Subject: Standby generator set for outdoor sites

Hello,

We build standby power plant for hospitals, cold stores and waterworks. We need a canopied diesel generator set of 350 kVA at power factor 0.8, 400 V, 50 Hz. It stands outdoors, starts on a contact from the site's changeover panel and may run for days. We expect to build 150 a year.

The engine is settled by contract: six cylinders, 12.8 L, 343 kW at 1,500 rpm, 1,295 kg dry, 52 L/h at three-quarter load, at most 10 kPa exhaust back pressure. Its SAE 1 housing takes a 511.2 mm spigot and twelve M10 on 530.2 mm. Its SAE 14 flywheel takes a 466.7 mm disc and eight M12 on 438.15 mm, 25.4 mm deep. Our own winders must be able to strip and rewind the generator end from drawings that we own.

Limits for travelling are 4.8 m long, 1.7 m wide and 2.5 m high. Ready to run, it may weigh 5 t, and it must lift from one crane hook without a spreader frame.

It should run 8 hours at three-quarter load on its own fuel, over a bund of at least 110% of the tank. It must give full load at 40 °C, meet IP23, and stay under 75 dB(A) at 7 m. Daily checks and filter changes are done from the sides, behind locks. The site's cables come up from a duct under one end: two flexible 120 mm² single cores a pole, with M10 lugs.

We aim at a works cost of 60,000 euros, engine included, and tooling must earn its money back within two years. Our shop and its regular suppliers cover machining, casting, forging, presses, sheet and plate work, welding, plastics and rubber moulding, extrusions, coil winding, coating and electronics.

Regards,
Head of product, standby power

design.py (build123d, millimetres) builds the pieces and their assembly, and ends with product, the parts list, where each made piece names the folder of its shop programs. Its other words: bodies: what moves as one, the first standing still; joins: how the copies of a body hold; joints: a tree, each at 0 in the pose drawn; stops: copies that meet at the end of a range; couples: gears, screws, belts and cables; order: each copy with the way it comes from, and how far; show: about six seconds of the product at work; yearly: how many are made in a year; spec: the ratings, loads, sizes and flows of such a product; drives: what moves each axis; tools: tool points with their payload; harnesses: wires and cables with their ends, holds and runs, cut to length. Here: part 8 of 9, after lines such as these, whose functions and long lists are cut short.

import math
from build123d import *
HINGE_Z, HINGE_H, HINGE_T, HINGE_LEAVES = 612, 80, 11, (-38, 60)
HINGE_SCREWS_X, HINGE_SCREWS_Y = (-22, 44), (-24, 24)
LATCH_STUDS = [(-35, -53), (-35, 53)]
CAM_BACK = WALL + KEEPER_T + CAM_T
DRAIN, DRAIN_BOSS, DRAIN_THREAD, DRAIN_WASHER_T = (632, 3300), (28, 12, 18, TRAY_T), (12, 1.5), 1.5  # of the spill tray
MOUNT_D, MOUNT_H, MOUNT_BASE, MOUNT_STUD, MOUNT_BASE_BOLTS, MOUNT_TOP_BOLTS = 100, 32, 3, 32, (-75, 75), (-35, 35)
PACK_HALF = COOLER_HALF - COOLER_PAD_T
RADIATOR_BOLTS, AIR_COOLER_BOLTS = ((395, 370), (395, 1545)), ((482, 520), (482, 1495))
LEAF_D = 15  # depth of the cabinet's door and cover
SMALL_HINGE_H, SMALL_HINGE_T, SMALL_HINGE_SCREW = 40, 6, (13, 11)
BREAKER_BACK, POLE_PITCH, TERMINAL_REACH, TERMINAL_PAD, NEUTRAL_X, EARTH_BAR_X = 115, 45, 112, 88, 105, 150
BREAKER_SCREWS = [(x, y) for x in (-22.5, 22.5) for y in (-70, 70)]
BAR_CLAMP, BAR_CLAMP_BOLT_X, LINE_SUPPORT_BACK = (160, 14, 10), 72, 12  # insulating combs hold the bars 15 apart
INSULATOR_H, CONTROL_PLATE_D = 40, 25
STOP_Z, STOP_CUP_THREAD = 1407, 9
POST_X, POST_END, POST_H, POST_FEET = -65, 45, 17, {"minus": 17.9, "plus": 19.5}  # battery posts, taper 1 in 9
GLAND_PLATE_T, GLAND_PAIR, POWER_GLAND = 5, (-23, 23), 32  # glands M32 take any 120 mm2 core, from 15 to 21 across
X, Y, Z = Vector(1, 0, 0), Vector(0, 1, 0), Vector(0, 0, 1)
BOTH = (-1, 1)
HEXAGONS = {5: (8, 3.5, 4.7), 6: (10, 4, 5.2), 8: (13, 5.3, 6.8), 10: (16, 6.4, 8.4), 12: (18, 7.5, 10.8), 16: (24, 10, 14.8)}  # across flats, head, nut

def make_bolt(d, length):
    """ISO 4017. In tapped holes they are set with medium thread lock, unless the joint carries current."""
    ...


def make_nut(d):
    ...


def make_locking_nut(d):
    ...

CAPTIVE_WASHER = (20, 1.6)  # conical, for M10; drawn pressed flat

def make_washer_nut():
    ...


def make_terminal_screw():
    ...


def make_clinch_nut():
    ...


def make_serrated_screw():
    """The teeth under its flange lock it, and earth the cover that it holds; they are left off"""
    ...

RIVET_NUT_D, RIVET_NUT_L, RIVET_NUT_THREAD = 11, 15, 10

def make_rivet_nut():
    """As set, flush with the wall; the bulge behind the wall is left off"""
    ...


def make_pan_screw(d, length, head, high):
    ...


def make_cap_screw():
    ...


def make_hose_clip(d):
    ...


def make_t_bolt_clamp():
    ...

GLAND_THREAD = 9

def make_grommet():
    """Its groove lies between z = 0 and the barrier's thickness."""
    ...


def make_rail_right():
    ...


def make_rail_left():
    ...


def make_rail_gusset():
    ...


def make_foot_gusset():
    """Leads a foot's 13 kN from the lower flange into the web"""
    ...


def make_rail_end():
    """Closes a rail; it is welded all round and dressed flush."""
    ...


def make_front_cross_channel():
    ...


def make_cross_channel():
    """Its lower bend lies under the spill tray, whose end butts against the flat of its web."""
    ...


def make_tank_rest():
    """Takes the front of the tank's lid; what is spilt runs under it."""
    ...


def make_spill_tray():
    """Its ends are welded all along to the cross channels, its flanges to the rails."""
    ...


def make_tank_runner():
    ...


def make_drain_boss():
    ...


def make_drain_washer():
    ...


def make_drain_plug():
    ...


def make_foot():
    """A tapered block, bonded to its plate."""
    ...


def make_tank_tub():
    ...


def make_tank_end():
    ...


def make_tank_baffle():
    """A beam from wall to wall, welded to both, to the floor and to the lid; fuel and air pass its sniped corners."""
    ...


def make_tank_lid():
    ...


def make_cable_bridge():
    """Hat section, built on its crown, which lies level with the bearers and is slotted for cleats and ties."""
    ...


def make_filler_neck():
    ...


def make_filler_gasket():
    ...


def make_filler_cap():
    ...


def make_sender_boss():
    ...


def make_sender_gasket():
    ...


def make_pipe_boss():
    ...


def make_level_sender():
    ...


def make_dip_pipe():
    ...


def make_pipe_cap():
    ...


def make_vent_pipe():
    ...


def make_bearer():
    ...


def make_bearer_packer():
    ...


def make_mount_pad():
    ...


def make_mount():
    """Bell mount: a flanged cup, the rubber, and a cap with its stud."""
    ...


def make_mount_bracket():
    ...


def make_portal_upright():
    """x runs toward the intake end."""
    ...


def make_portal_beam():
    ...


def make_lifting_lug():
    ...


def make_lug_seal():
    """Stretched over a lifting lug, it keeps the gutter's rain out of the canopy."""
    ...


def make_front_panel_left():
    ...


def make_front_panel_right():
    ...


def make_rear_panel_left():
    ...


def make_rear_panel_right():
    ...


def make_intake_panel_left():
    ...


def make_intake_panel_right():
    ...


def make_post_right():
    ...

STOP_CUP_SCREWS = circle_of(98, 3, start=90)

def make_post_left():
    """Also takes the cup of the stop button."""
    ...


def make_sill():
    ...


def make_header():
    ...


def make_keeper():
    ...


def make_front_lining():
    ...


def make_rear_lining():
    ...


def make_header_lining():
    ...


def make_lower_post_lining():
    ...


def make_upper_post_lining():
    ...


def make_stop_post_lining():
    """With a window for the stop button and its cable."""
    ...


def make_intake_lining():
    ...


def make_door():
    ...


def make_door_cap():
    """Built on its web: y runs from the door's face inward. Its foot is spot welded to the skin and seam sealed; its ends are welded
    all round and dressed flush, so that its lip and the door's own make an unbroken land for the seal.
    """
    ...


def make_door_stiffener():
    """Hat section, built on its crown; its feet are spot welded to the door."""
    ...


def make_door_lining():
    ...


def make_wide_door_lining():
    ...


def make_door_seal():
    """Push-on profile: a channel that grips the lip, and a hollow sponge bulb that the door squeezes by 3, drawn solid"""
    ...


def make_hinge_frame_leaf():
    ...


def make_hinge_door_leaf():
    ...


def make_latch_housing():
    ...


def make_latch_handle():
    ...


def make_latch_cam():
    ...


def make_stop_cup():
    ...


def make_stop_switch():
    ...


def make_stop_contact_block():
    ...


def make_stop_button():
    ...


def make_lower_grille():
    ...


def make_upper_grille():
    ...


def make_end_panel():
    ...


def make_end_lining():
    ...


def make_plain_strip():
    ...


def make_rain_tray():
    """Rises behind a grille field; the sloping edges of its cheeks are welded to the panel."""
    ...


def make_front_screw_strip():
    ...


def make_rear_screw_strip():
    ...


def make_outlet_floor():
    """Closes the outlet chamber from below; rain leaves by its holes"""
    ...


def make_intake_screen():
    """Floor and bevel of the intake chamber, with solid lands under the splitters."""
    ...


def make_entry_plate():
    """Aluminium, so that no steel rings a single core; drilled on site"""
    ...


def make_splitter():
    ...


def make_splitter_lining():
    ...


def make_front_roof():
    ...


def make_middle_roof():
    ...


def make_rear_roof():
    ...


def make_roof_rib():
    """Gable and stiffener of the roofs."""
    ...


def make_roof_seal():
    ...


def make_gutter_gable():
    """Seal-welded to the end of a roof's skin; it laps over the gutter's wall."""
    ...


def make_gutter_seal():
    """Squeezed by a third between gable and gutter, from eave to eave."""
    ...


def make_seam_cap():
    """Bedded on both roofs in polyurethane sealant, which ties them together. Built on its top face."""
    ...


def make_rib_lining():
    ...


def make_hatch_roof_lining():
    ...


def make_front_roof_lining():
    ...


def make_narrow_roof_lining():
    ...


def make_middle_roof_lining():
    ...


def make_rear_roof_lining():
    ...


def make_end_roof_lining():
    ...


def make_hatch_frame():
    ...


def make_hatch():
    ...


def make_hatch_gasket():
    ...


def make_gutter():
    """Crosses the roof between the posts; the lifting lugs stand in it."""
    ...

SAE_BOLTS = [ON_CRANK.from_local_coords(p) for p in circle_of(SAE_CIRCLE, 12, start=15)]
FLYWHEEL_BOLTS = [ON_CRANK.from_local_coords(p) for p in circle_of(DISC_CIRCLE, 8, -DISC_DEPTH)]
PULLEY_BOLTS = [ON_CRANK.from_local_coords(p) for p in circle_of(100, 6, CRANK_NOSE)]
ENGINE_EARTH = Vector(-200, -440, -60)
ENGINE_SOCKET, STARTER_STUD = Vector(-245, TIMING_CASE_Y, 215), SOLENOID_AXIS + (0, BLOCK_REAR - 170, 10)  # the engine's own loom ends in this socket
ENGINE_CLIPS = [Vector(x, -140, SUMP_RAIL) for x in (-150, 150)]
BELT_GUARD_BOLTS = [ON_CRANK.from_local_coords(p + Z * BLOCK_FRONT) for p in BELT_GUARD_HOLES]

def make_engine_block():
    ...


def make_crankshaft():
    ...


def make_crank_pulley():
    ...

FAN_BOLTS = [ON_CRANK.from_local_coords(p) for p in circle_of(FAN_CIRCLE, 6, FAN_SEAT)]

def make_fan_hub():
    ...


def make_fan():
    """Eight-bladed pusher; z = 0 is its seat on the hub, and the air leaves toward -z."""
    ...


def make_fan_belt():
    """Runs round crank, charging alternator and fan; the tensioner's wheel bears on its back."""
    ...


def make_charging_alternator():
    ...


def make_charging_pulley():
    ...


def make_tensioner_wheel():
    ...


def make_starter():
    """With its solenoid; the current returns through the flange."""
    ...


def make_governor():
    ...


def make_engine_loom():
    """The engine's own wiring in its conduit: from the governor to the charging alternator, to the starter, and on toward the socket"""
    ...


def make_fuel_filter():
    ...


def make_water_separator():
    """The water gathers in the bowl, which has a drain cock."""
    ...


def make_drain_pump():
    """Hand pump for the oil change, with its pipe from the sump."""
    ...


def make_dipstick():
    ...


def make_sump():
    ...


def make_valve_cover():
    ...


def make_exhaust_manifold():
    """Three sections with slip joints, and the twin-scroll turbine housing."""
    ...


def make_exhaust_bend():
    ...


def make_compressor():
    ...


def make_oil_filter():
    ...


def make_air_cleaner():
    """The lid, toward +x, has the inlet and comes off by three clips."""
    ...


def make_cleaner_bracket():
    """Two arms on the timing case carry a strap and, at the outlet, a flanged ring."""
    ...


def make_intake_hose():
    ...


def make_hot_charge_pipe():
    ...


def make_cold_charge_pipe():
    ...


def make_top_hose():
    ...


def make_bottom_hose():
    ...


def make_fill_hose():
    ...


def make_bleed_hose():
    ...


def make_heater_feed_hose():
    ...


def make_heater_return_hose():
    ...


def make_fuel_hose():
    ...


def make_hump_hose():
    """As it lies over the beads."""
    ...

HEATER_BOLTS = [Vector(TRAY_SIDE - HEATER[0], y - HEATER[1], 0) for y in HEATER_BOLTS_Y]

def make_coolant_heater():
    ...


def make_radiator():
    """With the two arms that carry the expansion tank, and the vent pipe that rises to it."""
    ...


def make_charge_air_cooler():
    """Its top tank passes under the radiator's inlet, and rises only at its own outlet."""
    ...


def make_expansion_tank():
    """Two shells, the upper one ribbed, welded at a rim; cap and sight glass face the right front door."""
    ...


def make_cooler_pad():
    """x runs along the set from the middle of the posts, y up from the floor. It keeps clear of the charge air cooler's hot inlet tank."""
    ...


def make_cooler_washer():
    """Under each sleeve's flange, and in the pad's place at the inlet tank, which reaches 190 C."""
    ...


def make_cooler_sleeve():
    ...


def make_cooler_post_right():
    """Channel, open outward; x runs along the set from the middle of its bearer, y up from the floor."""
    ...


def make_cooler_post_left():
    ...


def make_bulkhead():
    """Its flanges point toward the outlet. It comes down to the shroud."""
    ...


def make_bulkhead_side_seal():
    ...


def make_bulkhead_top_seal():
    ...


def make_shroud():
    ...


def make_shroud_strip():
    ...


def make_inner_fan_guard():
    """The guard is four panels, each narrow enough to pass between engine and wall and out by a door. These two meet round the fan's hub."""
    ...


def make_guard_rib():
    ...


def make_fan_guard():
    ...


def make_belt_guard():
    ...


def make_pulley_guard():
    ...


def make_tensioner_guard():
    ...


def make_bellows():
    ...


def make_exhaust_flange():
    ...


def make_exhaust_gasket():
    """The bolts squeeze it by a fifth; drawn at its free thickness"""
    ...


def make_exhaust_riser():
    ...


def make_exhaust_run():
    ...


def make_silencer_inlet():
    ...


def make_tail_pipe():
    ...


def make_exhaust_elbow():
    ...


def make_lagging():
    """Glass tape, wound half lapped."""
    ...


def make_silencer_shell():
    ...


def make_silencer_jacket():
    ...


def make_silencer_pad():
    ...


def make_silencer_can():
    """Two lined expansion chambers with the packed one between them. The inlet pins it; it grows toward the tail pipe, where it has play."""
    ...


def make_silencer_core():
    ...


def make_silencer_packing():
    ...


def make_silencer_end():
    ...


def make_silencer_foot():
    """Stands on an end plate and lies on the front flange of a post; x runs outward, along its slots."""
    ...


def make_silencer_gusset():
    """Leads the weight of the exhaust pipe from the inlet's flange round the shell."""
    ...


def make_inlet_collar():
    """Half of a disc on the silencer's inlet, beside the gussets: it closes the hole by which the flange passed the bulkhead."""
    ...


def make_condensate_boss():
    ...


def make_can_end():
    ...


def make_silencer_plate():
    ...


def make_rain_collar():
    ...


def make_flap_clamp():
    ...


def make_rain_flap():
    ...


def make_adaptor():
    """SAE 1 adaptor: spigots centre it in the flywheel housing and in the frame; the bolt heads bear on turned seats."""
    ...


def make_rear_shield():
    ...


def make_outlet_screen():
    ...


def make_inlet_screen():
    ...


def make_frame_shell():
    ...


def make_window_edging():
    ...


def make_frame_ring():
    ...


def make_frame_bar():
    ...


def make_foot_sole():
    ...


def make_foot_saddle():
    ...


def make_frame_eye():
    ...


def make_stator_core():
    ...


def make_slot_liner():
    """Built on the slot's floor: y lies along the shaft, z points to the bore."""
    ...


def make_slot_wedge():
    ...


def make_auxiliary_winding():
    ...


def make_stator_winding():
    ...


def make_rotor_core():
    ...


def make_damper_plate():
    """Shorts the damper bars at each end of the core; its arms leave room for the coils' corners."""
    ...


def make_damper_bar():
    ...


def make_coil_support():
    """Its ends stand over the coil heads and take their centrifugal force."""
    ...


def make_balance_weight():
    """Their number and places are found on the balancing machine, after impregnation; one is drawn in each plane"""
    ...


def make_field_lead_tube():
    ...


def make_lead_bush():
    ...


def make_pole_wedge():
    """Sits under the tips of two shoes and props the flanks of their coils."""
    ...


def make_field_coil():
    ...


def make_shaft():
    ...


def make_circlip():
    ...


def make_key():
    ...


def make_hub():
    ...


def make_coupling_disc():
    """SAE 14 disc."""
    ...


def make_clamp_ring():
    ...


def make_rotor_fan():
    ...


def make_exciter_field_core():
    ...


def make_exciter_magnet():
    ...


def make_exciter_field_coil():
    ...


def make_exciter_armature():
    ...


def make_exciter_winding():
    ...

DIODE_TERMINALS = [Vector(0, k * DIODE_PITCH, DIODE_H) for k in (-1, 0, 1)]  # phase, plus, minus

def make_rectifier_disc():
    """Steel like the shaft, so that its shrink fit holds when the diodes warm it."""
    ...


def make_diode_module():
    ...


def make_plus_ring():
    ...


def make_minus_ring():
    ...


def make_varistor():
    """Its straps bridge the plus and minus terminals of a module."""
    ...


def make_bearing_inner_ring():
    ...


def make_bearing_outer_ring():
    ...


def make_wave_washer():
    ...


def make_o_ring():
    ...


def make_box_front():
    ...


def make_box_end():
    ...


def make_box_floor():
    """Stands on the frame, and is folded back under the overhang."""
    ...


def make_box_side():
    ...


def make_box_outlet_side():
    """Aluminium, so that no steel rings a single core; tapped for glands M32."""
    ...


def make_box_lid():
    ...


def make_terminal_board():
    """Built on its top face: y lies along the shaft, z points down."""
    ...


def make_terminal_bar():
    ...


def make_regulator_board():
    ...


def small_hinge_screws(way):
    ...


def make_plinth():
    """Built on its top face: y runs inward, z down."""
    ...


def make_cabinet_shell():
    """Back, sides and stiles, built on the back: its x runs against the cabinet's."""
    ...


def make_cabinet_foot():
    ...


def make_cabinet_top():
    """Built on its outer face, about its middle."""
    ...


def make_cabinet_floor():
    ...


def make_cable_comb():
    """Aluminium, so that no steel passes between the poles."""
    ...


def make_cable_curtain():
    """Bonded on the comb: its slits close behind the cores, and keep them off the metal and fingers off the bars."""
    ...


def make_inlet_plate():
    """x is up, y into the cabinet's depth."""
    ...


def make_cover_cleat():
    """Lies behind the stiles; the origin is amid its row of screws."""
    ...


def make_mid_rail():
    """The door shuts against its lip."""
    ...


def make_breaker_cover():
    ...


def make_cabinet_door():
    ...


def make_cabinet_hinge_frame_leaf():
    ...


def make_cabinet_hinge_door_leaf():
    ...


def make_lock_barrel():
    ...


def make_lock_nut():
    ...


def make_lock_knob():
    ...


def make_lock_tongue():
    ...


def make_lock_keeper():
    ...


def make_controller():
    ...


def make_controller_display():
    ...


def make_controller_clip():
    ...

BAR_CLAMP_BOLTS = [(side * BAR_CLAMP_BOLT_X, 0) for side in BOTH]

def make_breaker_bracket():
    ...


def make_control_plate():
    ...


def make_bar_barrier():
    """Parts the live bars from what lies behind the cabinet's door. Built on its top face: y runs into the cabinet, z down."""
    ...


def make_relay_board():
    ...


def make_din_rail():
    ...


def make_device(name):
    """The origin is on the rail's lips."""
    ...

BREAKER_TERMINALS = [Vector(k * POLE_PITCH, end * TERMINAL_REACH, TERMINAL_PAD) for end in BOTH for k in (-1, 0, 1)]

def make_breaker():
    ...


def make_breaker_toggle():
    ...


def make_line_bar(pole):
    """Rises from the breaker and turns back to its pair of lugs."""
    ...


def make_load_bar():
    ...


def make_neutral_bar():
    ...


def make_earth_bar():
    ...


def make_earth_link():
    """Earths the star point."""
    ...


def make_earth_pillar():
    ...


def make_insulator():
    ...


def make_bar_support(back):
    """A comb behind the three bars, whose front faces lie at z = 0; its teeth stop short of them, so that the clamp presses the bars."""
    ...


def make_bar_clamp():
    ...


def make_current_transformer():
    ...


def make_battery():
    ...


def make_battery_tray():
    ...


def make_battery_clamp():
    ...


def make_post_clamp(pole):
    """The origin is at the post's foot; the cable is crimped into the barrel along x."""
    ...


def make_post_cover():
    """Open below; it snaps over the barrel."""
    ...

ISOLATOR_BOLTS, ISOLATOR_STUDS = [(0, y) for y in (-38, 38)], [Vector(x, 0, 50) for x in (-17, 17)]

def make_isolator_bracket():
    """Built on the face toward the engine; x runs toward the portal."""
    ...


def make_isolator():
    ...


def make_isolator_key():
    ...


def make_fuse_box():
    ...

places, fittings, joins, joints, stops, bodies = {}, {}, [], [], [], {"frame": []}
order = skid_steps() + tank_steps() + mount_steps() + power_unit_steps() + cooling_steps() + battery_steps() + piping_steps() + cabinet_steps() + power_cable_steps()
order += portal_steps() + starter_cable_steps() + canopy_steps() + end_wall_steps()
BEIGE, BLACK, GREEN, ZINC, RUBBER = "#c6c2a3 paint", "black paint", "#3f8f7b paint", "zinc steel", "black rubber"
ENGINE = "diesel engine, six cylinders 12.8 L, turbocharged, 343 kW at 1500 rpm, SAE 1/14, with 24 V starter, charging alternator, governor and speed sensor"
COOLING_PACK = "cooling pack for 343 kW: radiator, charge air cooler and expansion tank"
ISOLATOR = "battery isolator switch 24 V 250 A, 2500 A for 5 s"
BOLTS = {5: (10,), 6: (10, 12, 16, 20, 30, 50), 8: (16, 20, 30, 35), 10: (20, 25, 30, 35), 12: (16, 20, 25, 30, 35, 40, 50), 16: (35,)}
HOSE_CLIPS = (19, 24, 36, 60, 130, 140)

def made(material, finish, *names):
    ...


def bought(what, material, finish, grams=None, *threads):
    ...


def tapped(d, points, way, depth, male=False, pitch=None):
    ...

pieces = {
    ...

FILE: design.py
    **made("foam", "#1b1c20 foam", "Front lining", "Rear lining", "Intake lining", "Header lining", "Door lining", "Wide door lining", "End lining", "Splitter lining", "Hatch roof lining", "Front roof lining",
           "Narrow roof lining", "Middle roof lining", "Rear roof lining", "End roof lining", "Rib lining", "Lower post lining", "Upper post lining", "Stop post lining", "Bulkhead side seal", "Bulkhead top seal", "Roof seal", "Gutter seal"),
    **made("mild steel S235", "#b9bcc0 paint", "Exhaust flange", "Exhaust riser", "Exhaust run", "Silencer shell", "Silencer end", "Silencer foot", "Silencer gusset", "Silencer inlet", "Inlet collar", "Condensate boss", "Tail pipe"),
    **made("cast iron", BLACK, "Adaptor", "Rear shield"),
    **made("electrical steel M400-50A", "steel", "Stator core", "Rotor core", "Exciter field core", "Exciter armature"),
    **made("copper winding", "copper", "Stator winding", "Auxiliary winding", "Field coil", "Exciter field coil", "Exciter winding"),
    **made("steel C45", "steel", "Shaft", "Hub", "Coil support", "Rectifier disc"),
    **made("aluminium 1350", "aluminium", "Damper bar", "Damper plate"),
    **made("aluminium 6063-T6", "aluminium", "Pole wedge"),
    **made("aramid paper", "#e9e0c4 plastic", "Slot liner"),
    **made("structural steel S355", ZINC, "Coupling disc", "Clamp ring"),
    **made("aluminium A356", "aluminium", "Rotor fan"),
    **made("aluminium 5052-H32", "aluminium", "Cable comb", "Inlet plate", "Entry plate"),
    **made("PC V0", "clear", "Bar barrier"),
    **made("rubber EPDM", RUBBER, "Hatch gasket", "Lug seal", "Cooler pad"),
    **made("silicone", "#b5482f rubber", "Cooler washer"),
    **made("rubber CR", RUBBER, "Cable curtain"),
    **made("free-cutting steel 11SMnPb30", ZINC, "Cooler sleeve", "Balance weight"),
    **made("FR4", "green", "Regulator board", "Relay board"),
    **made("G10 laminate", "#9aa66a plastic", "Terminal board", "Slot wedge"),
    **made("copper ETP", "copper", "Line bar U", "Line bar V", "Line bar W", "Load bar", "Neutral bar", "Earth bar", "Earth link", "Terminal bar", "Plus ring", "Minus ring"),
    # The engine's parts together weigh its dry 1295 kg
    "Engine block": bought(ENGINE, "cast iron", GREEN, 960000, tapped(10, SAE_BOLTS, -Y, 25), tapped(8, BELT_GUARD_BOLTS, Y, 20), tapped(10, [ENGINE_EARTH], X, 20),
                           tapped(5, ENGINE_CLIPS, Z, 14)),
    "Crankshaft": bought(ENGINE, "steel", "steel", 195000, tapped(12, FLYWHEEL_BOLTS, -Y, 28), tapped(16, PULLEY_BOLTS, Y, 28)),
    "Crank pulley": bought(ENGINE, "cast iron", GREEN, 7000),
    "Fan hub": bought(ENGINE, "cast iron", GREEN, 11000, tapped(8, FAN_BOLTS, Y, 18)),
    "Sump": bought(ENGINE, "steel", "#22443b paint", 16000),
    "Valve cover": bought(ENGINE, "PA6-GF30", "#77777a plastic", 8000),
    "Exhaust manifold": bought(ENGINE, "cast iron", "#7d4f3c paint", 34000),
    "Exhaust bend": bought(ENGINE, "cast iron", "#4a4748 paint", 6000),
    "Compressor": bought(ENGINE, "aluminium", "aluminium", 9000),
    "Air cleaner": bought(ENGINE, "PP", "black plastic", 9500),
    "Cleaner bracket": bought(ENGINE, "aluminium", "aluminium", 3000),
    "Starter": bought(ENGINE, "steel", BLACK, 14000, tapped(10, [STARTER_STUD], -Y, 18, True)),
    "Charging alternator": bought(ENGINE, "aluminium", "aluminium", 7000),
    "Charging pulley": bought(ENGINE, "steel", ZINC, 1200),
    "Tensioner wheel": bought(ENGINE, "steel", BLACK, 700),
    "Governor": bought(ENGINE, "aluminium", "aluminium", 3000),
    "Engine loom": bought(ENGINE, "PA6", "black plastic", 2200),
    "Fuel filter": bought(ENGINE, "steel", "white paint", 1100),
    "Water separator": bought(ENGINE, "steel", "white paint", 1200),
    "Drain pump": bought(ENGINE, "brass CC754S", "brass", 1500),
    "Dipstick": bought(ENGINE, "PA6", "#e3d21c plastic", 100),
    "Oil filter": bought(ENGINE, "steel", "white paint", 1500),
    "Fan": bought("pusher fan 890, eight blades", "PA6-GF30", "black plastic", 7000),
    "Fan belt": bought("ribbed belt 9PK1525", "rubber", RUBBER, 250),
    "Radiator": bought(COOLING_PACK, "aluminium", BLACK, 52000, *[tapped(10, [(side * PACK_HALF, *p) for p in RADIATOR_BOLTS], -X * side, 22) for side in BOTH]),
    "Charge air cooler": bought(COOLING_PACK, "aluminium", BLACK, 30000, *[tapped(10, [(side * PACK_HALF, *p) for p in AIR_COOLER_BOLTS], -X * side, 22) for side in BOTH]),
    "Expansion tank": bought(COOLING_PACK, "PP", "black plastic", 2500),
    "Hot charge pipe": bought("beaded charge air pipe 90, compressor to cooler, of the engine's cooling kit", "aluminium", "aluminium"),
    "Cold charge pipe": bought("beaded charge air pipe 90, cooler to manifold, of the engine's cooling kit", "aluminium", BLACK),
    "Hump hose": bought("silicone hump hose 90 x 120", "silicone", "#1450b4 plastic"),
    "Intake hose": bought("moulded air hose 120", "rubber EPDM", RUBBER),
    "Top hose": bought("moulded coolant hose 50, top", "rubber EPDM", RUBBER),
    "Bottom hose": bought("moulded coolant hose 50, bottom", "rubber EPDM", RUBBER),
    "Fill hose": bought("coolant hose 28", "rubber EPDM", RUBBER),
    "Bleed hose": bought("coolant hose 12", "rubber EPDM", RUBBER),
    "Heater feed hose": bought("heater hose 16 x 780", "rubber EPDM", RUBBER),
    "Heater return hose": bought("heater hose 16 x 320", "rubber EPDM", RUBBER),
    "Fuel hose": bought("fuel hose 12", "rubber NBR", RUBBER),
    "Coolant heater": bought("coolant heater 230 V 1500 W with thermostat and thermal fuse", "aluminium", "aluminium", 1100, tapped(8, HEATER_BOLTS, X, 18)),
    "Bellows": bought("flanged exhaust bellows DN100 x 186", "stainless steel 304", "stainless steel", 3600),
    "Exhaust gasket": bought("exhaust flange gasket DN100, graphite on tanged steel, 2 thick", "graphite", "#4a4748 paint", 60),
    "Exhaust elbow": bought("welding elbow 114.3 x 2, R 152", "mild steel S235", "#b9bcc0 paint"),
    "Lagging": bought("glass fibre exhaust wrap tape", "fabric", "#d9dad6 fabric", 2200),  # woven glass, good to 550 C
    **{f"Silencer {piece}": bought(f"mineral wool {form}, faced with stainless mesh, 700 C", "ceramic fibre board", "#a39a7c fabric", grams)
       for piece, form, grams in (("jacket", "pipe section 280 x 28", 2900), ("packing", "pipe section 140 x 68", 2400), ("pad", "disc 280 x 30", 190))},
    "T-bolt clamp 100": bought("T-bolt hose clip SAE J1508 TB 100 x 19", "stainless steel 304", "stainless steel") | {"flexible": True},
    "Tank runner": bought("rubber strip 40 x 3 x 2600", "rubber NBR", RUBBER),
    "Exciter magnet": bought("block magnet Sm2Co17 50 x 15 x 3, 300 C, magnetised through its thickness", "magnet SmCo", "steel", 19),
    "Flap clamp": bought("exhaust rain flap 140", "steel", ZINC),
    "Rain flap": bought("exhaust rain flap 140", "steel", ZINC),
    "Foot": bought("machine foot 70 x 80 x 70, hard rubber block on a steel plate, 15 kN", "steel", RUBBER, 1050),
    "Mount": bought("anti-vibration mount, rubber bonded in steel, bell 100 x 32 with stud M12, 5 kN", "steel", BLACK, 750, tapped(12, [Z * MOUNT_H], Z, MOUNT_STUD, True)),
    "Filler cap": bought("fuel cap M60x2", "PA6", "black plastic", None, tapped(60, [(0, 0, 0)], -Z, 15, pitch=2)),
    "Level sender": bought("fuel level sender M36x2, 160 long, 10 to 180 ohm", "stainless steel 304", "stainless steel", 250, tapped(36, [(0, 0, 0)], -Z, 14, True, 2)),
    "Filler gasket": bought("flat gasket 48 x 60 x 2", "rubber NBR", RUBBER),
    "Sender gasket": bought("flat gasket 36 x 46 x 2", "rubber NBR", RUBBER),
    "Pipe cap": bought("blanking cap for a 12 mm fuel pipe", "rubber NBR", RUBBER),
    "Drain plug": bought("screw plug DIN 910 M12x1.5", "steel", ZINC, None, tapped(12, [(0, 0, 0)], -Z, 12, True, DRAIN_THREAD[1])),
    "Drain washer": bought("sealing washer DIN 7603 A 12 x 16", "aluminium", "aluminium"),
    "Battery": bought("lead-acid starter battery 12 V 150 Ah", "PP", "#9aa0ad plastic", 38000),
    "Battery clamp": bought("battery foot clamp 160", "PA6-GF30", "black plastic"),
    "Door seal": bought("push-on door seal with steel clip core", "rubber EPDM", "#4a4c52 rubber", 900),
    "Hinge frame leaf": bought("canopy hinge 80, 180 degrees", "zinc", BLACK, None, tapped(6, [(HINGE_SCREWS_X[0], y) for y in HINGE_SCREWS_Y], -Z, HINGE_T - 1)),
    "Hinge door leaf": bought("canopy hinge 80, 180 degrees", "zinc", BLACK, None, tapped(6, [(HINGE_SCREWS_X[1], y) for y in HINGE_SCREWS_Y], -Z, HINGE_T - 1)),
    "Latch housing": bought("recessed quarter-turn latch with key lock", "zinc", BLACK, None, tapped(6, LATCH_STUDS, Z, 12, True)),
    "Latch handle": bought("recessed quarter-turn latch with key lock", "zinc", BLACK, None, tapped(6, [(0, 0, CAM_BACK - 0.5)], -Z, 13.5)),
    "Latch cam": bought("recessed quarter-turn latch with key lock", "steel", ZINC),
    "Stop cup": bought("recessed guard cup for a stop button", "PA6", "black plastic", None, tapped(4, STOP_CUP_SCREWS, -Z, STOP_CUP_THREAD)),
    "Stop switch": bought("emergency stop button 22 mm, latching, 2 NC, 24 V 6 A", "PA6", "black plastic"),
    "Stop contact block": bought("emergency stop button 22 mm, latching, 2 NC, 24 V 6 A", "PA6", "black plastic"),
    "Stop button": bought("emergency stop button 22 mm, latching, 2 NC, 24 V 6 A", "PA6", "#c0281e plastic"),
    "Cabinet hinge frame leaf": bought("cabinet hinge 40", "zinc", "chrome", None, tapped(4, small_hinge_screws(-1), -Z, SMALL_HINGE_T - 1)),
    "Cabinet hinge door leaf": bought("cabinet hinge 40", "zinc", "chrome", None, tapped(4, small_hinge_screws(1), -Z, SMALL_HINGE_T - 1)),
    "Lock barrel": bought("quarter-turn wing lock 22", "zinc", BLACK, None, tapped(22, [(0, 0, 0)], Z, LEAF_D, True, 1.5)),
    "Lock nut": bought("quarter-turn wing lock 22", "zinc", ZINC, None, tapped(22, [(0, 0, 0)], Z, 5, pitch=1.5)),
    "Lock knob": bought("quarter-turn wing lock 22", "zinc", BLACK),
    "Lock tongue": bought("quarter-turn wing lock 22", "steel", ZINC),
    "Controller": bought("generator controller with display, 24 V 8 W", "PC-ABS", "#33353b plastic", 700),
    "Controller display": bought("generator controller with display, 24 V 8 W", "PC", "#6fa596 plastic"),
    "Controller clip": bought("generator controller with display, 24 V 8 W", "PA6", "black plastic"),
    "Breaker": bought("moulded-case circuit breaker, three poles, 400 V 630 A 36 kA, with 24 V shunt trip", "BMC", "#8b8d90 plastic", 6100, tapped(10, BREAKER_TERMINALS, Z, 20),
                      tapped(6, [(*p, BREAKER_BACK) for p in BREAKER_SCREWS], -Z, 14)),
    "Breaker toggle": bought("moulded-case circuit breaker, three poles, 400 V 630 A 36 kA, with 24 V shunt trip", "BMC", "white plastic"),
    "Current transformer": bought("current transformer 600/5 A for bar 30x10, with bar clamp", "PC", "black plastic", 250),
    "Insulator": bought("busbar insulator 40, M8, 1 kV", "BMC", "#9c2a20 plastic", None, tapped(8, [(0, 0, 0)], Z, 16), tapped(8, [(0, 0, INSULATOR_H)], -Z, 16)),
    "Load bar support": bought("busbar support for three bars 30x10 at 45, 27 high, 1 kV", "BMC", "#9c2a20 plastic"),
    "Line bar support": bought("busbar support for three bars 30x10 at 45, 12 high, 1 kV", "BMC", "#9c2a20 plastic"),
    "Bar clamp": bought("clamping strip of a busbar support, with inserts M6", "BMC", "#9c2a20 plastic", None, tapped(6, BAR_CLAMP_BOLTS, Z, BAR_CLAMP[2])),
    "Earth pillar": bought("hexagon spacer 17 x 40, tapped M8", "brass C360", "brass", None, tapped(8, [(0, 0, 0)], Z, INSULATOR_H)),
    "DIN rail": bought("slotted DIN rail 35 x 7.5 x 300", "steel", ZINC),
    "End stop": bought("clip-on end stop for DIN rail", "PA6 V0", "#8b8d90 plastic"),
    "Charger": bought("battery charger 230 V to 27.6 V 5 A, 140 W, with DIN rail clip", "PC-ABS V0", "#33353b plastic", 520),
    "Terminal block": bought("terminal block L, N, PE, 500 V 24 A, four clamps a pole, with earthing DIN rail clip", "PA6 V0", "#8b8d90 plastic", 45),
    "Transfer terminals": bought("terminal block, four poles, 500 V 24 A, with DIN rail clip", "PA6 V0", "#8b8d90 plastic", 40),
    "Shorting terminals": bought("current transformer terminal block, six poles, 500 V 30 A, with three shorting slides, a fixed bridge over poles 2, 4 and 6, and DIN rail clip", "PA6 V0", "#8b8d90 plastic", 130),
    "Earth terminal": bought("earth terminal 6 mm2, with earthing DIN rail clip", "PA6 V0", "#7fae3a plastic", 20),
    "Mains breaker": bought("residual current circuit breaker 230 V C10 30 mA, two poles, with DIN rail clip", "PA6 V0", "white plastic", 200),
    "Sensing breaker": bought("miniature circuit breaker 400 V C2 10 kA, four poles, with DIN rail clip", "PA6 V0", "white plastic", 440),
    "Isolator": bought(ISOLATOR, "PA6-GF30", "black plastic", 330, tapped(10, ISOLATOR_STUDS, Z, 18, True), tapped(6, ISOLATOR_BOLTS, Z, 10)),
    "Isolator key": bought(ISOLATOR, "PA6-GF30", "#c0281e plastic"),
    "Fuse box": bought("sealed fuse box, two poles with screw terminals, with blade fuses 32 V 7.5 A", "PA6 V0", "black plastic", 60),
    **{f"Post clamp {pole}": bought(f"battery post clamp, {pole}, for 70 mm2", "brass CC754S", "tin") for pole in POST_FEET},
    "Post cover plus": bought("clip-on battery post cover", "rubber EPDM", "#c0281e rubber"),
    "Post cover minus": bought("clip-on battery post cover", "rubber EPDM", RUBBER),
    **{f"Lug {section} M{stud}": bought(f"tubular cable lug {section} mm2 M{stud}, tinned", "copper", "tin") for section, stud in ((120, 12), (120, 10), (70, 10))},
    "Ring lug M10": bought("crimp ring terminal 2.5 mm2 M10, tinned", "copper", "tin"),
    **{f"Gland M{d} for {cable}": bought(f"cable gland M{d}x1.5 for {cable} mm", "PA6", "black plastic", None, tapped(d, [(0, 0, 0)], -Z, GLAND_THREAD, True, 1.5))
       for d, cable in ((POWER_GLAND, 17), (20, 11), (16, 7), (16, 6))},
    **{f"Gland nut M{d}": bought(f"gland lock nut M{d}x1.5", "PA6", "black plastic", None, tapped(d, [(0, 0, 0)], Z, 5, pitch=1.5)) for d in (16, 20, POWER_GLAND)},
    **{f"Cable clip {d}": bought(f"rubber-lined P-clip {d}", "steel", ZINC) for d in (6, 7, 13)},
    "Grommet": bought("open grommet for a hole 20 in 2 sheet, bore 14", "rubber CR", RUBBER),
    "Tie mount": bought("self-adhesive cable tie mount 20 x 20", "PA6", "white plastic"),
    **{f"Conical washer M{d}": bought(f"conical spring washer M{d}", "spring steel", ZINC) for d in (10, 12)},
    "Weld stud M6x16": bought("weld stud ISO 13918 PT M6x16", "mild steel S235", "copper", None, tapped(6, [(0, 0, 0)], Z, 16, True)),
    "Standoff M4x10": {"bought": "STANDOFF M4x10"},
    **{f"Screw M4x{length}": {"bought": f"ISO7045 M4x{length}"} for length in (6, 10)},
    "Window edging": bought("push-on edge trim for 5 mm plate, with steel clip core", "silicone", RUBBER),
    "Field lead tube": bought("glass-epoxy tube 13.8 x 10 x 133, class H, ends rounded", "G10 laminate", "#9aa66a plastic"),
    "Lead bush": bought("glass-epoxy tube 13.8 x 10 x 18, class H, ends rounded", "G10 laminate", "#9aa66a plastic"),
    "Diode module": bought("dual diode module 20, 1200 V 70 A", "PBT-GF30", "black plastic", 95, tapped(5, DIODE_TERMINALS, -Z, 11)),
    "Varistor": bought("strap varistor 275 V, 20 mm disc", "cast epoxy", "#1f4fa8 plastic", 12),
    "Circlip": bought("circlip DIN 471 70 x 2.5", "spring steel", "blackened steel") | {"flexible": True},
    "Bearing inner ring": {"bought": "BEARING 6314"},
    "Bearing outer ring": {"bought": "BEARING 6314"},
    "Wave washer": bought("bearing preload wave washer 149 x 131, 3 high as fitted, 5 free", "spring steel", "steel", 25),
    "O-ring": {"bought": "ORING 150x3"},
    "Key": bought("parallel key DIN 6885 A 25x14x70", "steel C45", "steel"),
    **{f"Bolt M{d}x{length}": {"bought": f"ISO4017 M{d}x{length}"} for d, lengths in BOLTS.items() for length in lengths},
    **{f"Nut M{d}": {"bought": f"ISO4032 M{d}"} for d in (10, 12)},
    **{f"Locking nut M{d}": {"bought": f"ISO7040 M{d}"} for d in (6, 8, 10, 12)},
    **{f"All-metal nut M{d}": bought(f"all-metal locking nut ISO 7042 M{d}", "steel", ZINC, None, tapped(d, [(0, 0, 0)], Z, HEXAGONS[d][2])) for d in (6, 10)},
    "Washer nut M10": bought("nut M10 with captive conical spring washer", "steel", ZINC, None, tapped(10, [(0, 0, 0)], Z, CAPTIVE_WASHER[1] + HEXAGONS[10][2])),
    **{name: bought("hexagon screw M10x25 with captive conical spring washer", "steel", ZINC, None, tapped(10, [(0, 0, 0)], -Z, 25 - CAPTIVE_WASHER[1], True))
       for name in ("Terminal screw", "Sliding foot screw")},
    "Rivet nut M8": bought("knurled rivet nut M8 with flush head, for a hole 11", "steel", ZINC, None, tapped(8, [(0, 0, -RIVET_NUT_L)], Z, RIVET_NUT_THREAD)),
    **{f"Hose clip {d}": bought(f"worm-drive hose clip {d}", "stainless steel 304", "stainless steel") | {"flexible": True} for d in HOSE_CLIPS},
    "Weld nut M8": bought("flanged weld nut ISO 21670 M8", "mild steel S235", "steel", None, tapped(8, [(0, 0, 0)], Z, 10)),
    "Panel screw": bought("flanged button screw M8x16, black", "steel", "blackened steel", None, tapped(8, [(0, 0, 0)], -Z, 16, True)),
    "Cap screw M8x100": {"bought": "ISO4762 M8x100"},
    "Screw M5x6": {"bought": "ISO7045 M5x6"},
    "Screw M5x10": {"bought": "ISO7045 M5x10"},
    "Tapping screw": {"bought": "TAPPING 4.8x13"},
    "Cover screw": bought("pan head screw M6x12, serrated under the head, black", "steel", "blackened steel", None, tapped(6, [(0, 0, 0)], -Z, 12, True)),
    "Serrated screw": bought("serrated hexagon flange screw DIN 6921 M6x12", "steel", ZINC, None, tapped(6, [(0, 0, 0)], -Z, 12, True)),
    "Clinch nut M6": {"bought": "CLINCH M6"},
    "Stud M6x16": {"bought": "STUD M6x16"},
}


def copies(piece, shape):
    return [at * shape for at in places[piece]]


if __name__ == "__main__":
    assembly = Compound(children=[
        *copies("Spill tray", make_spill_tray()),  # Spill tray
        *copies("Drain boss", make_drain_boss()),  # Drain boss
        *copies("Drain washer", make_drain_washer()),  # Drain washer
        *copies("Drain plug", make_drain_plug()),  # Drain plug
        *copies("Cross channel", make_cross_channel()),  # Cross channel
        *copies("Front cross channel", make_front_cross_channel()),  # Front cross channel
        *copies("Rail end", make_rail_end()),  # Rail end
        *copies("Tank rest", make_tank_rest()),  # Tank rest
        *copies("Tank runner", make_tank_runner()),  # Tank runner
        *copies("Cable bridge", make_cable_bridge()),  # Cable bridge
        *copies("Rail left", make_rail_left()),  # Rail left
        *copies("Rail gusset", make_rail_gusset()),  # Rail gusset
        *copies("Foot gusset", make_foot_gusset()),  # Foot gusset
        *copies("Foot", make_foot()),  # Foot
        *copies("Rail right", make_rail_right()),  # Rail right
        *copies("Tank tub", make_tank_tub()),  # Tank tub
        *copies("Tank lid", make_tank_lid()),  # Tank lid
        *copies("Tank end", make_tank_end()),  # Tank end
        *copies("Tank baffle", make_tank_baffle()),  # Tank baffle
        *copies("Filler neck", make_filler_neck()),  # Filler neck
        *copies("Sender boss", make_sender_boss()),  # Sender boss
        *copies("Pipe boss", make_pipe_boss()),  # Pipe boss
        *copies("Vent pipe", make_vent_pipe()),  # Vent pipe
        *copies("Dip pipe", make_dip_pipe()),  # Dip pipe
        *copies("Filler cap", make_filler_cap()),  # Filler cap
        *copies("Level sender", make_level_sender()),  # Level sender
        *copies("Filler gasket", make_filler_gasket()),  # Filler gasket
        *copies("Sender gasket", make_sender_gasket()),  # Sender gasket
        *copies("Pipe cap", make_pipe_cap()),  # Pipe cap
        *copies("Bearer", make_bearer()),  # Bearer
        *copies("Bearer packer", make_bearer_packer()),  # Bearer packer
        *copies("Mount pad", make_mount_pad()),  # Mount pad
        *copies("Mount", make_mount()),  # Mount
        *copies("Mount bracket", make_mount_bracket()),  # Mount bracket
        *copies("Shaft", make_shaft()),  # Shaft
        *copies("Rotor core", make_rotor_core()),  # Rotor core
        *copies("Exciter armature", make_exciter_armature()),  # Exciter armature
        *copies("Field coil", make_field_coil()),  # Field coil
        *copies("Damper plate", make_damper_plate()),  # Damper plate
        *copies("Damper bar", make_damper_bar()),  # Damper bar
        *copies("Coil support", make_coil_support()),  # Coil support
        *copies("Balance weight", make_balance_weight()),  # Balance weight
        *copies("Field lead tube", make_field_lead_tube()),  # Field lead tube
        *copies("Lead bush", make_lead_bush()),  # Lead bush
        *copies("Pole wedge", make_pole_wedge()),  # Pole wedge
        *copies("Exciter winding", make_exciter_winding()),  # Exciter winding
        *copies("Rectifier disc", make_rectifier_disc()),  # Rectifier disc
        *copies("Hub", make_hub()),  # Hub
        *copies("Diode module", make_diode_module()),  # Diode module
        *copies("Plus ring", make_plus_ring()),  # Plus ring
        *copies("Minus ring", make_minus_ring()),  # Minus ring
        *copies("Varistor", make_varistor()),  # Varistor
        *copies("Rotor fan", make_rotor_fan()),  # Rotor fan
        *copies("Key", make_key()),  # Key
        *copies("Coupling disc", make_coupling_disc()),  # Coupling disc
        *copies("Clamp ring", make_clamp_ring()),  # Clamp ring
        *copies("Bearing inner ring", make_bearing_inner_ring()),  # Bearing inner ring
        *copies("Bearing outer ring", make_bearing_outer_ring()),  # Bearing outer ring
        *copies("Circlip", make_circlip()),  # Circlip
        *copies("Rear shield", make_rear_shield()),  # Rear shield
        *copies("Exciter field core", make_exciter_field_core()),  # Exciter field core
        *copies("Exciter magnet", make_exciter_magnet()),  # Exciter magnet
        *copies("Wave washer", make_wave_washer()),  # Wave washer
        *copies("O-ring", make_o_ring()),  # O-ring
        *copies("Exciter field coil", make_exciter_field_coil()),  # Exciter field coil
        *copies("Stator core", make_stator_core()),  # Stator core
        *copies("Frame shell", make_frame_shell()),  # Frame shell
        *copies("Frame bar", make_frame_bar()),  # Frame bar
        *copies("Frame ring", make_frame_ring()),  # Frame ring
        *copies("Foot saddle", make_foot_saddle()),  # Foot saddle
        *copies("Foot sole", make_foot_sole()),  # Foot sole
        *copies("Frame eye", make_frame_eye()),  # Frame eye
        *copies("Box end", make_box_end()),  # Box end
        *copies("Box floor", make_box_floor()),  # Box floor
        *copies("Stator winding", make_stator_winding()),  # Stator winding
        *copies("Auxiliary winding", make_auxiliary_winding()),  # Auxiliary winding
        *copies("Slot liner", make_slot_liner()),  # Slot liner
        *copies("Slot wedge", make_slot_wedge()),  # Slot wedge
        *copies("Window edging", make_window_edging()),  # Window edging
        *copies("Adaptor", make_adaptor()),  # Adaptor
        *copies("Terminal board", make_terminal_board()),  # Terminal board
        *copies("Terminal bar", make_terminal_bar()),  # Terminal bar
        *copies("Regulator board", make_regulator_board()),  # Regulator board
        *copies("Box front", make_box_front()),  # Box front
        *copies("Box outlet side", make_box_outlet_side()),  # Box outlet side
        *copies("Box side", make_box_side()),  # Box side
        *copies("Box lid", make_box_lid()),  # Box lid
        *copies("Engine block", make_engine_block()),  # Engine block
        *copies("Sump", make_sump()),  # Sump
        *copies("Valve cover", make_valve_cover()),  # Valve cover
        *copies("Exhaust manifold", make_exhaust_manifold()),  # Exhaust manifold
        *copies("Exhaust bend", make_exhaust_bend()),  # Exhaust bend
        *copies("Compressor", make_compressor()),  # Compressor
        *copies("Air cleaner", make_air_cleaner()),  # Air cleaner
        *copies("Oil filter", make_oil_filter()),  # Oil filter
        *copies("Cleaner bracket", make_cleaner_bracket()),  # Cleaner bracket
        *copies("Starter", make_starter()),  # Starter
        *copies("Charging alternator", make_charging_alternator()),  # Charging alternator
        *copies("Charging pulley", make_charging_pulley()),  # Charging pulley
        *copies("Tensioner wheel", make_tensioner_wheel()),  # Tensioner wheel
        *copies("Governor", make_governor()),  # Governor
        *copies("Engine loom", make_engine_loom()),  # Engine loom
        *copies("Fuel filter", make_fuel_filter()),  # Fuel filter
        *copies("Water separator", make_water_separator()),  # Water separator
        *copies("Drain pump", make_drain_pump()),  # Drain pump
        *copies("Dipstick", make_dipstick()),  # Dipstick
        *copies("Crankshaft", make_crankshaft()),  # Crankshaft
        *copies("Crank pulley", make_crank_pulley()),  # Crank pulley
        *copies("Fan hub", make_fan_hub()),  # Fan hub
        *copies("Fan", make_fan()),  # Fan
        *copies("Fan belt", make_fan_belt()),  # Fan belt
        *copies("Outlet screen", make_outlet_screen()),  # Outlet screen
        *copies("Inlet screen", make_inlet_screen()),  # Inlet screen
        *copies("Belt guard", make_belt_guard()),  # Belt guard
        *copies("Pulley guard", make_pulley_guard()),  # Pulley guard
        *copies("Tensioner guard", make_tensioner_guard()),  # Tensioner guard
        *copies("Silencer shell", make_silencer_shell()),  # Silencer shell
        *copies("Silencer inlet", make_silencer_inlet()),  # Silencer inlet
        *copies("Silencer plate", make_silencer_plate()),  # Silencer plate
        *copies("Silencer can", make_silencer_can()),  # Silencer can
        *copies("Can end", make_can_end()),  # Can end
        *copies("Silencer core", make_silencer_core()),  # Silencer core
        *copies("Silencer packing", make_silencer_packing()),  # Silencer packing
        *copies("Silencer jacket", make_silencer_jacket()),  # Silencer jacket
        *copies("Silencer pad", make_silencer_pad()),  # Silencer pad
        *copies("Silencer foot", make_silencer_foot()),  # Silencer foot
        *copies("Silencer gusset", make_silencer_gusset()),  # Silencer gusset
        *copies("Inlet collar", make_inlet_collar()),  # Inlet collar
        *copies("Condensate boss", make_condensate_boss()),  # Condensate boss
        *copies("Sliding foot screw", make_terminal_screw()),  # Sliding foot screw
        *copies("Tail pipe", make_tail_pipe()),  # Tail pipe
        *copies("Exhaust flange", make_exhaust_flange()),  # Exhaust flange
        *copies("Silencer end", make_silencer_end()),  # Silencer end
        *copies("Cooler post left", make_cooler_post_left()),  # Cooler post left
        *copies("Cooler post right", make_cooler_post_right()),  # Cooler post right

        *copies("Radiator", make_radiator()),  # Radiator
        *copies("Charge air cooler", make_charge_air_cooler()),  # Charge air cooler
        *copies("Expansion tank", make_expansion_tank()),  # Expansion tank
        *copies("Bulkhead", make_bulkhead()),  # Bulkhead
        *copies("Shroud", make_shroud()),  # Shroud
        *copies("Bulkhead top seal", make_bulkhead_top_seal()),  # Bulkhead top seal
        *copies("Bulkhead side seal", make_bulkhead_side_seal()),  # Bulkhead side seal
        *copies("Fan guard", make_fan_guard()),  # Fan guard
        *copies("Inner fan guard", make_inner_fan_guard()),  # Inner fan guard
        *copies("Guard rib", make_guard_rib()),  # Guard rib
        *copies("Shroud strip", make_shroud_strip()),  # Shroud strip
        *copies("Cooler pad", make_cooler_pad()),  # Cooler pad
        *copies("Cooler washer", make_cooler_washer()),  # Cooler washer
        *copies("Cooler sleeve", make_cooler_sleeve()),  # Cooler sleeve
        *copies("Battery tray", make_battery_tray()),  # Battery tray
        *copies("Coolant heater", make_coolant_heater()),  # Coolant heater
        *copies("Bottom hose", make_bottom_hose()),  # Bottom hose
        *copies("Heater feed hose", make_heater_feed_hose()),  # Heater feed hose
        *copies("Heater return hose", make_heater_return_hose()),  # Heater return hose
        *copies("Battery", make_battery()),  # Battery
        *copies("Battery clamp", make_battery_clamp()),  # Battery clamp
        *copies("Post clamp plus", make_post_clamp("plus")),  # Post clamp plus
        *copies("Post clamp minus", make_post_clamp("minus")),  # Post clamp minus
        *copies("Post cover plus", make_post_cover()),  # Post cover plus
        *copies("Post cover minus", make_post_cover()),  # Post cover minus
        *copies("Isolator bracket", make_isolator_bracket()),  # Isolator bracket
        *copies("Isolator", make_isolator()),  # Isolator
        *copies("Isolator key", make_isolator_key()),  # Isolator key
        *copies("Fuse box", make_fuse_box()),  # Fuse box
        *copies("Hot charge pipe", make_hot_charge_pipe()),  # Hot charge pipe
        *copies("Hump hose", make_hump_hose()),  # Hump hose
        *copies("Cold charge pipe", make_cold_charge_pipe()),  # Cold charge pipe
        *copies("Intake hose", make_intake_hose()),  # Intake hose
        *copies("Top hose", make_top_hose()),  # Top hose
        *copies("Fill hose", make_fill_hose()),  # Fill hose
        *copies("Bleed hose", make_bleed_hose()),  # Bleed hose
        *copies("Fuel hose", make_fuel_hose()),  # Fuel hose
        *copies("Exhaust riser", make_exhaust_riser()),  # Exhaust riser
        *copies("Exhaust elbow", make_exhaust_elbow()),  # Exhaust elbow
        *copies("Exhaust run", make_exhaust_run()),  # Exhaust run
        *copies("Bellows", make_bellows()),  # Bellows
        *copies("Exhaust gasket", make_exhaust_gasket()),  # Exhaust gasket
        *copies("Lagging", make_lagging()),  # Lagging
        *copies("Cabinet shell", make_cabinet_shell()),  # Cabinet shell
        *copies("Cabinet foot", make_cabinet_foot()),  # Cabinet foot
        *copies("Plinth", make_plinth()),  # Plinth
        *copies("Lock keeper", make_lock_keeper()),  # Lock keeper
        *copies("Breaker toggle", make_breaker_toggle()),  # Breaker toggle
        *copies("Breaker bracket", make_breaker_bracket()),  # Breaker bracket
        *copies("Breaker", make_breaker()),  # Breaker
        *copies("Line bar U", make_line_bar(0)),  # Line bar U
        *copies("Line bar V", make_line_bar(1)),  # Line bar V
        *copies("Line bar W", make_line_bar(2)),  # Line bar W
        *copies("Load bar", make_load_bar()),  # Load bar
        *copies("Current transformer", make_current_transformer()),  # Current transformer
        *copies("Insulator", make_insulator()),  # Insulator
        *copies("Load bar support", make_bar_support(BREAKER_BACK - TERMINAL_PAD)),  # Load bar support
        *copies("Line bar support", make_bar_support(LINE_SUPPORT_BACK)),  # Line bar support
        *copies("Bar clamp", make_bar_clamp()),  # Bar clamp
        *copies("Neutral bar", make_neutral_bar()),  # Neutral bar
        *copies("Earth bar", make_earth_bar()),  # Earth bar
        *copies("Earth link", make_earth_link()),  # Earth link
        *copies("Earth pillar", make_earth_pillar()),  # Earth pillar
        *copies("Inlet plate", make_inlet_plate()),  # Inlet plate
        *copies("Bar barrier", make_bar_barrier()),  # Bar barrier
        *copies("Grommet", make_grommet()),  # Grommet
        *copies("Control plate", make_control_plate()),  # Control plate
        *copies("Relay board", make_relay_board()),  # Relay board
        *copies("DIN rail", make_din_rail()),  # DIN rail
        *copies("End stop", make_device("End stop")),  # End stop
        *copies("Charger", make_device("Charger")),  # Charger
        *copies("Terminal block", make_device("Terminal block")),  # Terminal block
        *copies("Transfer terminals", make_device("Transfer terminals")),  # Transfer terminals
        *copies("Mains breaker", make_device("Mains breaker")),  # Mains breaker
        *copies("Sensing breaker", make_device("Sensing breaker")),  # Sensing breaker
        *copies("Shorting terminals", make_device("Shorting terminals")),  # Shorting terminals
        *copies("Earth terminal", make_device("Earth terminal")),  # Earth terminal
        *copies("Cover cleat", make_cover_cleat()),  # Cover cleat
        *copies("Mid rail", make_mid_rail()),  # Mid rail
        *copies("Cabinet door", make_cabinet_door()),  # Cabinet door
        *copies("Lock knob", make_lock_knob()),  # Lock knob
        *copies("Lock tongue", make_lock_tongue()),  # Lock tongue
        *copies("Cabinet hinge frame leaf", make_cabinet_hinge_frame_leaf()),  # Cabinet hinge frame leaf
        *copies("Controller", make_controller()),  # Controller
        *copies("Controller display", make_controller_display()),  # Controller display
        *copies("Controller clip", make_controller_clip()),  # Controller clip
        *copies("Lock barrel", make_lock_barrel()),  # Lock barrel
        *copies("Lock nut", make_lock_nut()),  # Lock nut
        *copies("Cabinet hinge door leaf", make_cabinet_hinge_door_leaf()),  # Cabinet hinge door leaf
        *copies("Cabinet floor", make_cabinet_floor()),  # Cabinet floor
        *copies("Cable comb", make_cable_comb()),  # Cable comb
        *copies("Cable curtain", make_cable_curtain()),  # Cable curtain
        *copies("Cabinet top", make_cabinet_top()),  # Cabinet top
        *copies("Breaker cover", make_breaker_cover()),  # Breaker cover
        *copies("Portal beam", make_portal_beam()),  # Portal beam
        *copies("Portal upright", make_portal_upright()),  # Portal upright
        *copies("Lifting lug", make_lifting_lug()),  # Lifting lug
        *copies("Post left", make_post_left()),  # Post left
        *copies("Front panel left", make_front_panel_left()),  # Front panel left
        *copies("Rear panel left", make_rear_panel_left()),  # Rear panel left
        *copies("Intake panel left", make_intake_panel_left()),  # Intake panel left
        *copies("Keeper", make_keeper()),  # Keeper
        *copies("Sill", make_sill()),  # Sill
        *copies("Header", make_header()),  # Header
        *copies("Front screw strip", make_front_screw_strip()),  # Front screw strip
        *copies("Header lining", make_header_lining()),  # Header lining
        *copies("Door seal", make_door_seal()),  # Door seal
        *copies("Rear screw strip", make_rear_screw_strip()),  # Rear screw strip
        *copies("Front lining", make_front_lining()),  # Front lining
        *copies("Rear lining", make_rear_lining()),  # Rear lining
        *copies("Intake lining", make_intake_lining()),  # Intake lining
        *copies("Stop button", make_stop_button()),  # Stop button
        *copies("Stop cup", make_stop_cup()),  # Stop cup
        *copies("Stop switch", make_stop_switch()),  # Stop switch
        *copies("Stop contact block", make_stop_contact_block()),  # Stop contact block
        *copies("Door", make_door()),  # Door
        *copies("Door cap", make_door_cap()),  # Door cap
        *copies("Latch housing", make_latch_housing()),  # Latch housing
        *copies("Latch handle", make_latch_handle()),  # Latch handle
        *copies("Hinge frame leaf", make_hinge_frame_leaf()),  # Hinge frame leaf
        *copies("Latch cam", make_latch_cam()),  # Latch cam
        *copies("Hinge door leaf", make_hinge_door_leaf()),  # Hinge door leaf
        *copies("Door lining", make_door_lining()),  # Door lining
        *copies("Wide door lining", make_wide_door_lining()),  # Wide door lining
        *copies("Door stiffener", make_door_stiffener()),  # Door stiffener
        *copies("Outlet floor", make_outlet_floor()),  # Outlet floor
        *copies("Intake screen", make_intake_screen()),  # Intake screen
        *copies("Entry plate", make_entry_plate()),  # Entry plate
        *copies("Post right", make_post_right()),  # Post right
        *copies("Front panel right", make_front_panel_right()),  # Front panel right
        *copies("Rear panel right", make_rear_panel_right()),  # Rear panel right
        *copies("Intake panel right", make_intake_panel_right()),  # Intake panel right
        *copies("Splitter", make_splitter()),  # Splitter
        *copies("Splitter lining", make_splitter_lining()),  # Splitter lining
        *copies("Gutter", make_gutter()),  # Gutter
        *copies("Lug seal", make_lug_seal()),  # Lug seal
        *copies("Front roof", make_front_roof()),  # Front roof
        *copies("Roof rib", make_roof_rib()),  # Roof rib
        *copies("Hatch frame", make_hatch_frame()),  # Hatch frame
        *copies("Rain collar", make_rain_collar()),  # Rain collar
        *copies("Hatch", make_hatch()),  # Hatch
        *copies("Hatch gasket", make_hatch_gasket()),  # Hatch gasket
        *copies("Roof seal", make_roof_seal()),  # Roof seal
        *copies("Gutter gable", make_gutter_gable()),  # Gutter gable
        *copies("Gutter seal", make_gutter_seal()),  # Gutter seal
        *copies("Seam cap", make_seam_cap()),  # Seam cap
        *copies("Hatch roof lining", make_hatch_roof_lining()),  # Hatch roof lining
        *copies("Front roof lining", make_front_roof_lining()),  # Front roof lining
        *copies("Middle roof", make_middle_roof()),  # Middle roof
        *copies("Middle roof lining", make_middle_roof_lining()),  # Middle roof lining
        *copies("Rear roof", make_rear_roof()),  # Rear roof
        *copies("Rear roof lining", make_rear_roof_lining()),  # Rear roof lining
        *copies("Narrow roof lining", make_narrow_roof_lining()),  # Narrow roof lining
        *copies("End roof lining", make_end_roof_lining()),  # End roof lining
        *copies("Rib lining", make_rib_lining()),  # Rib lining
        *copies("Lower post lining", make_lower_post_lining()),  # Lower post lining
        *copies("Upper post lining", make_upper_post_lining()),  # Upper post lining
        *copies("Stop post lining", make_stop_post_lining()),  # Stop post lining
        *copies("Rain flap", make_rain_flap()),  # Rain flap
        *copies("Flap clamp", make_flap_clamp()),  # Flap clamp
        *copies("Plain strip", make_plain_strip()),  # Plain strip
        *copies("Lower grille", make_lower_grille()),  # Lower grille
        *copies("Rain tray", make_rain_tray()),  # Rain tray
        *copies("End panel", make_end_panel()),  # End panel
        *copies("End lining", make_end_lining()),  # End lining
        *copies("Upper grille", make_upper_grille()),  # Upper grille
        *copies("Bolt M6x10", make_bolt(6, 10)),  # Bolt M6x10
        *copies("Bolt M6x12", make_bolt(6, 12)),  # Bolt M6x12
        *copies("Bolt M6x16", make_bolt(6, 16)),  # Bolt M6x16
        *copies("Bolt M6x20", make_bolt(6, 20)),  # Bolt M6x20
        *copies("Bolt M6x30", make_bolt(6, 30)),  # Bolt M6x30
        *copies("Bolt M6x50", make_bolt(6, 50)),  # Bolt M6x50
        *copies("Bolt M5x10", make_bolt(5, 10)),  # Bolt M5x10
        *copies("Bolt M8x16", make_bolt(8, 16)),  # Bolt M8x16
        *copies("Bolt M8x20", make_bolt(8, 20)),  # Bolt M8x20
        *copies("Bolt M8x30", make_bolt(8, 30)),  # Bolt M8x30
        *copies("Bolt M8x35", make_bolt(8, 35)),  # Bolt M8x35
        *copies("Bolt M10x20", make_bolt(10, 20)),  # Bolt M10x20
        *copies("Bolt M10x25", make_bolt(10, 25)),  # Bolt M10x25
        *copies("Bolt M10x30", make_bolt(10, 30)),  # Bolt M10x30
        *copies("Bolt M10x35", make_bolt(10, 35)),  # Bolt M10x35
        *copies("Bolt M12x16", make_bolt(12, 16)),  # Bolt M12x16
        *copies("Bolt M12x20", make_bolt(12, 20)),  # Bolt M12x20
        *copies("Bolt M12x25", make_bolt(12, 25)),  # Bolt M12x25
        *copies("Bolt M12x30", make_bolt(12, 30)),  # Bolt M12x30
        *copies("Bolt M12x35", make_bolt(12, 35)),  # Bolt M12x35
        *copies("Bolt M12x40", make_bolt(12, 40)),  # Bolt M12x40
        *copies("Bolt M12x50", make_bolt(12, 50)),  # Bolt M12x50
        *copies("Bolt M16x35", make_bolt(16, 35)),  # Bolt M16x35
        *copies("Cap screw M8x100", make_cap_screw()),  # Cap screw M8x100
        *copies("Cover screw", make_pan_screw(6, 12, 12, 4.6)),  # Cover screw
        *copies("Serrated screw", make_serrated_screw()),  # Serrated screw
        *copies("Clinch nut M6", make_clinch_nut()),  # Clinch nut M6
        *copies("Hose clip 19", make_hose_clip(19)),  # Hose clip 19
        *copies("Hose clip 24", make_hose_clip(24)),  # Hose clip 24
        *copies("Hose clip 36", make_hose_clip(36)),  # Hose clip 36
        *copies("Hose clip 60", make_hose_clip(60)),  # Hose clip 60
        *copies("T-bolt clamp 100", make_t_bolt_clamp()),  # T-bolt clamp 100
        *copies("Hose clip 130", make_hose_clip(130)),  # Hose clip 130
        *copies("Hose clip 140", make_hose_clip(140)),  # Hose clip 140
        *copies("Nut M10", make_nut(10)),  # Nut M10
        *copies("Nut M12", make_nut(12)),  # Nut M12
        *copies("Washer nut M10", make_washer_nut()),  # Washer nut M10
        *copies("Terminal screw", make_terminal_screw()),  # Terminal screw
        *copies("Rivet nut M8", make_rivet_nut()),  # Rivet nut M8
        *copies("All-metal nut M6", make_locking_nut(6)),  # All-metal nut M6
        *copies("All-metal nut M10", make_locking_nut(10)),  # All-metal nut M10
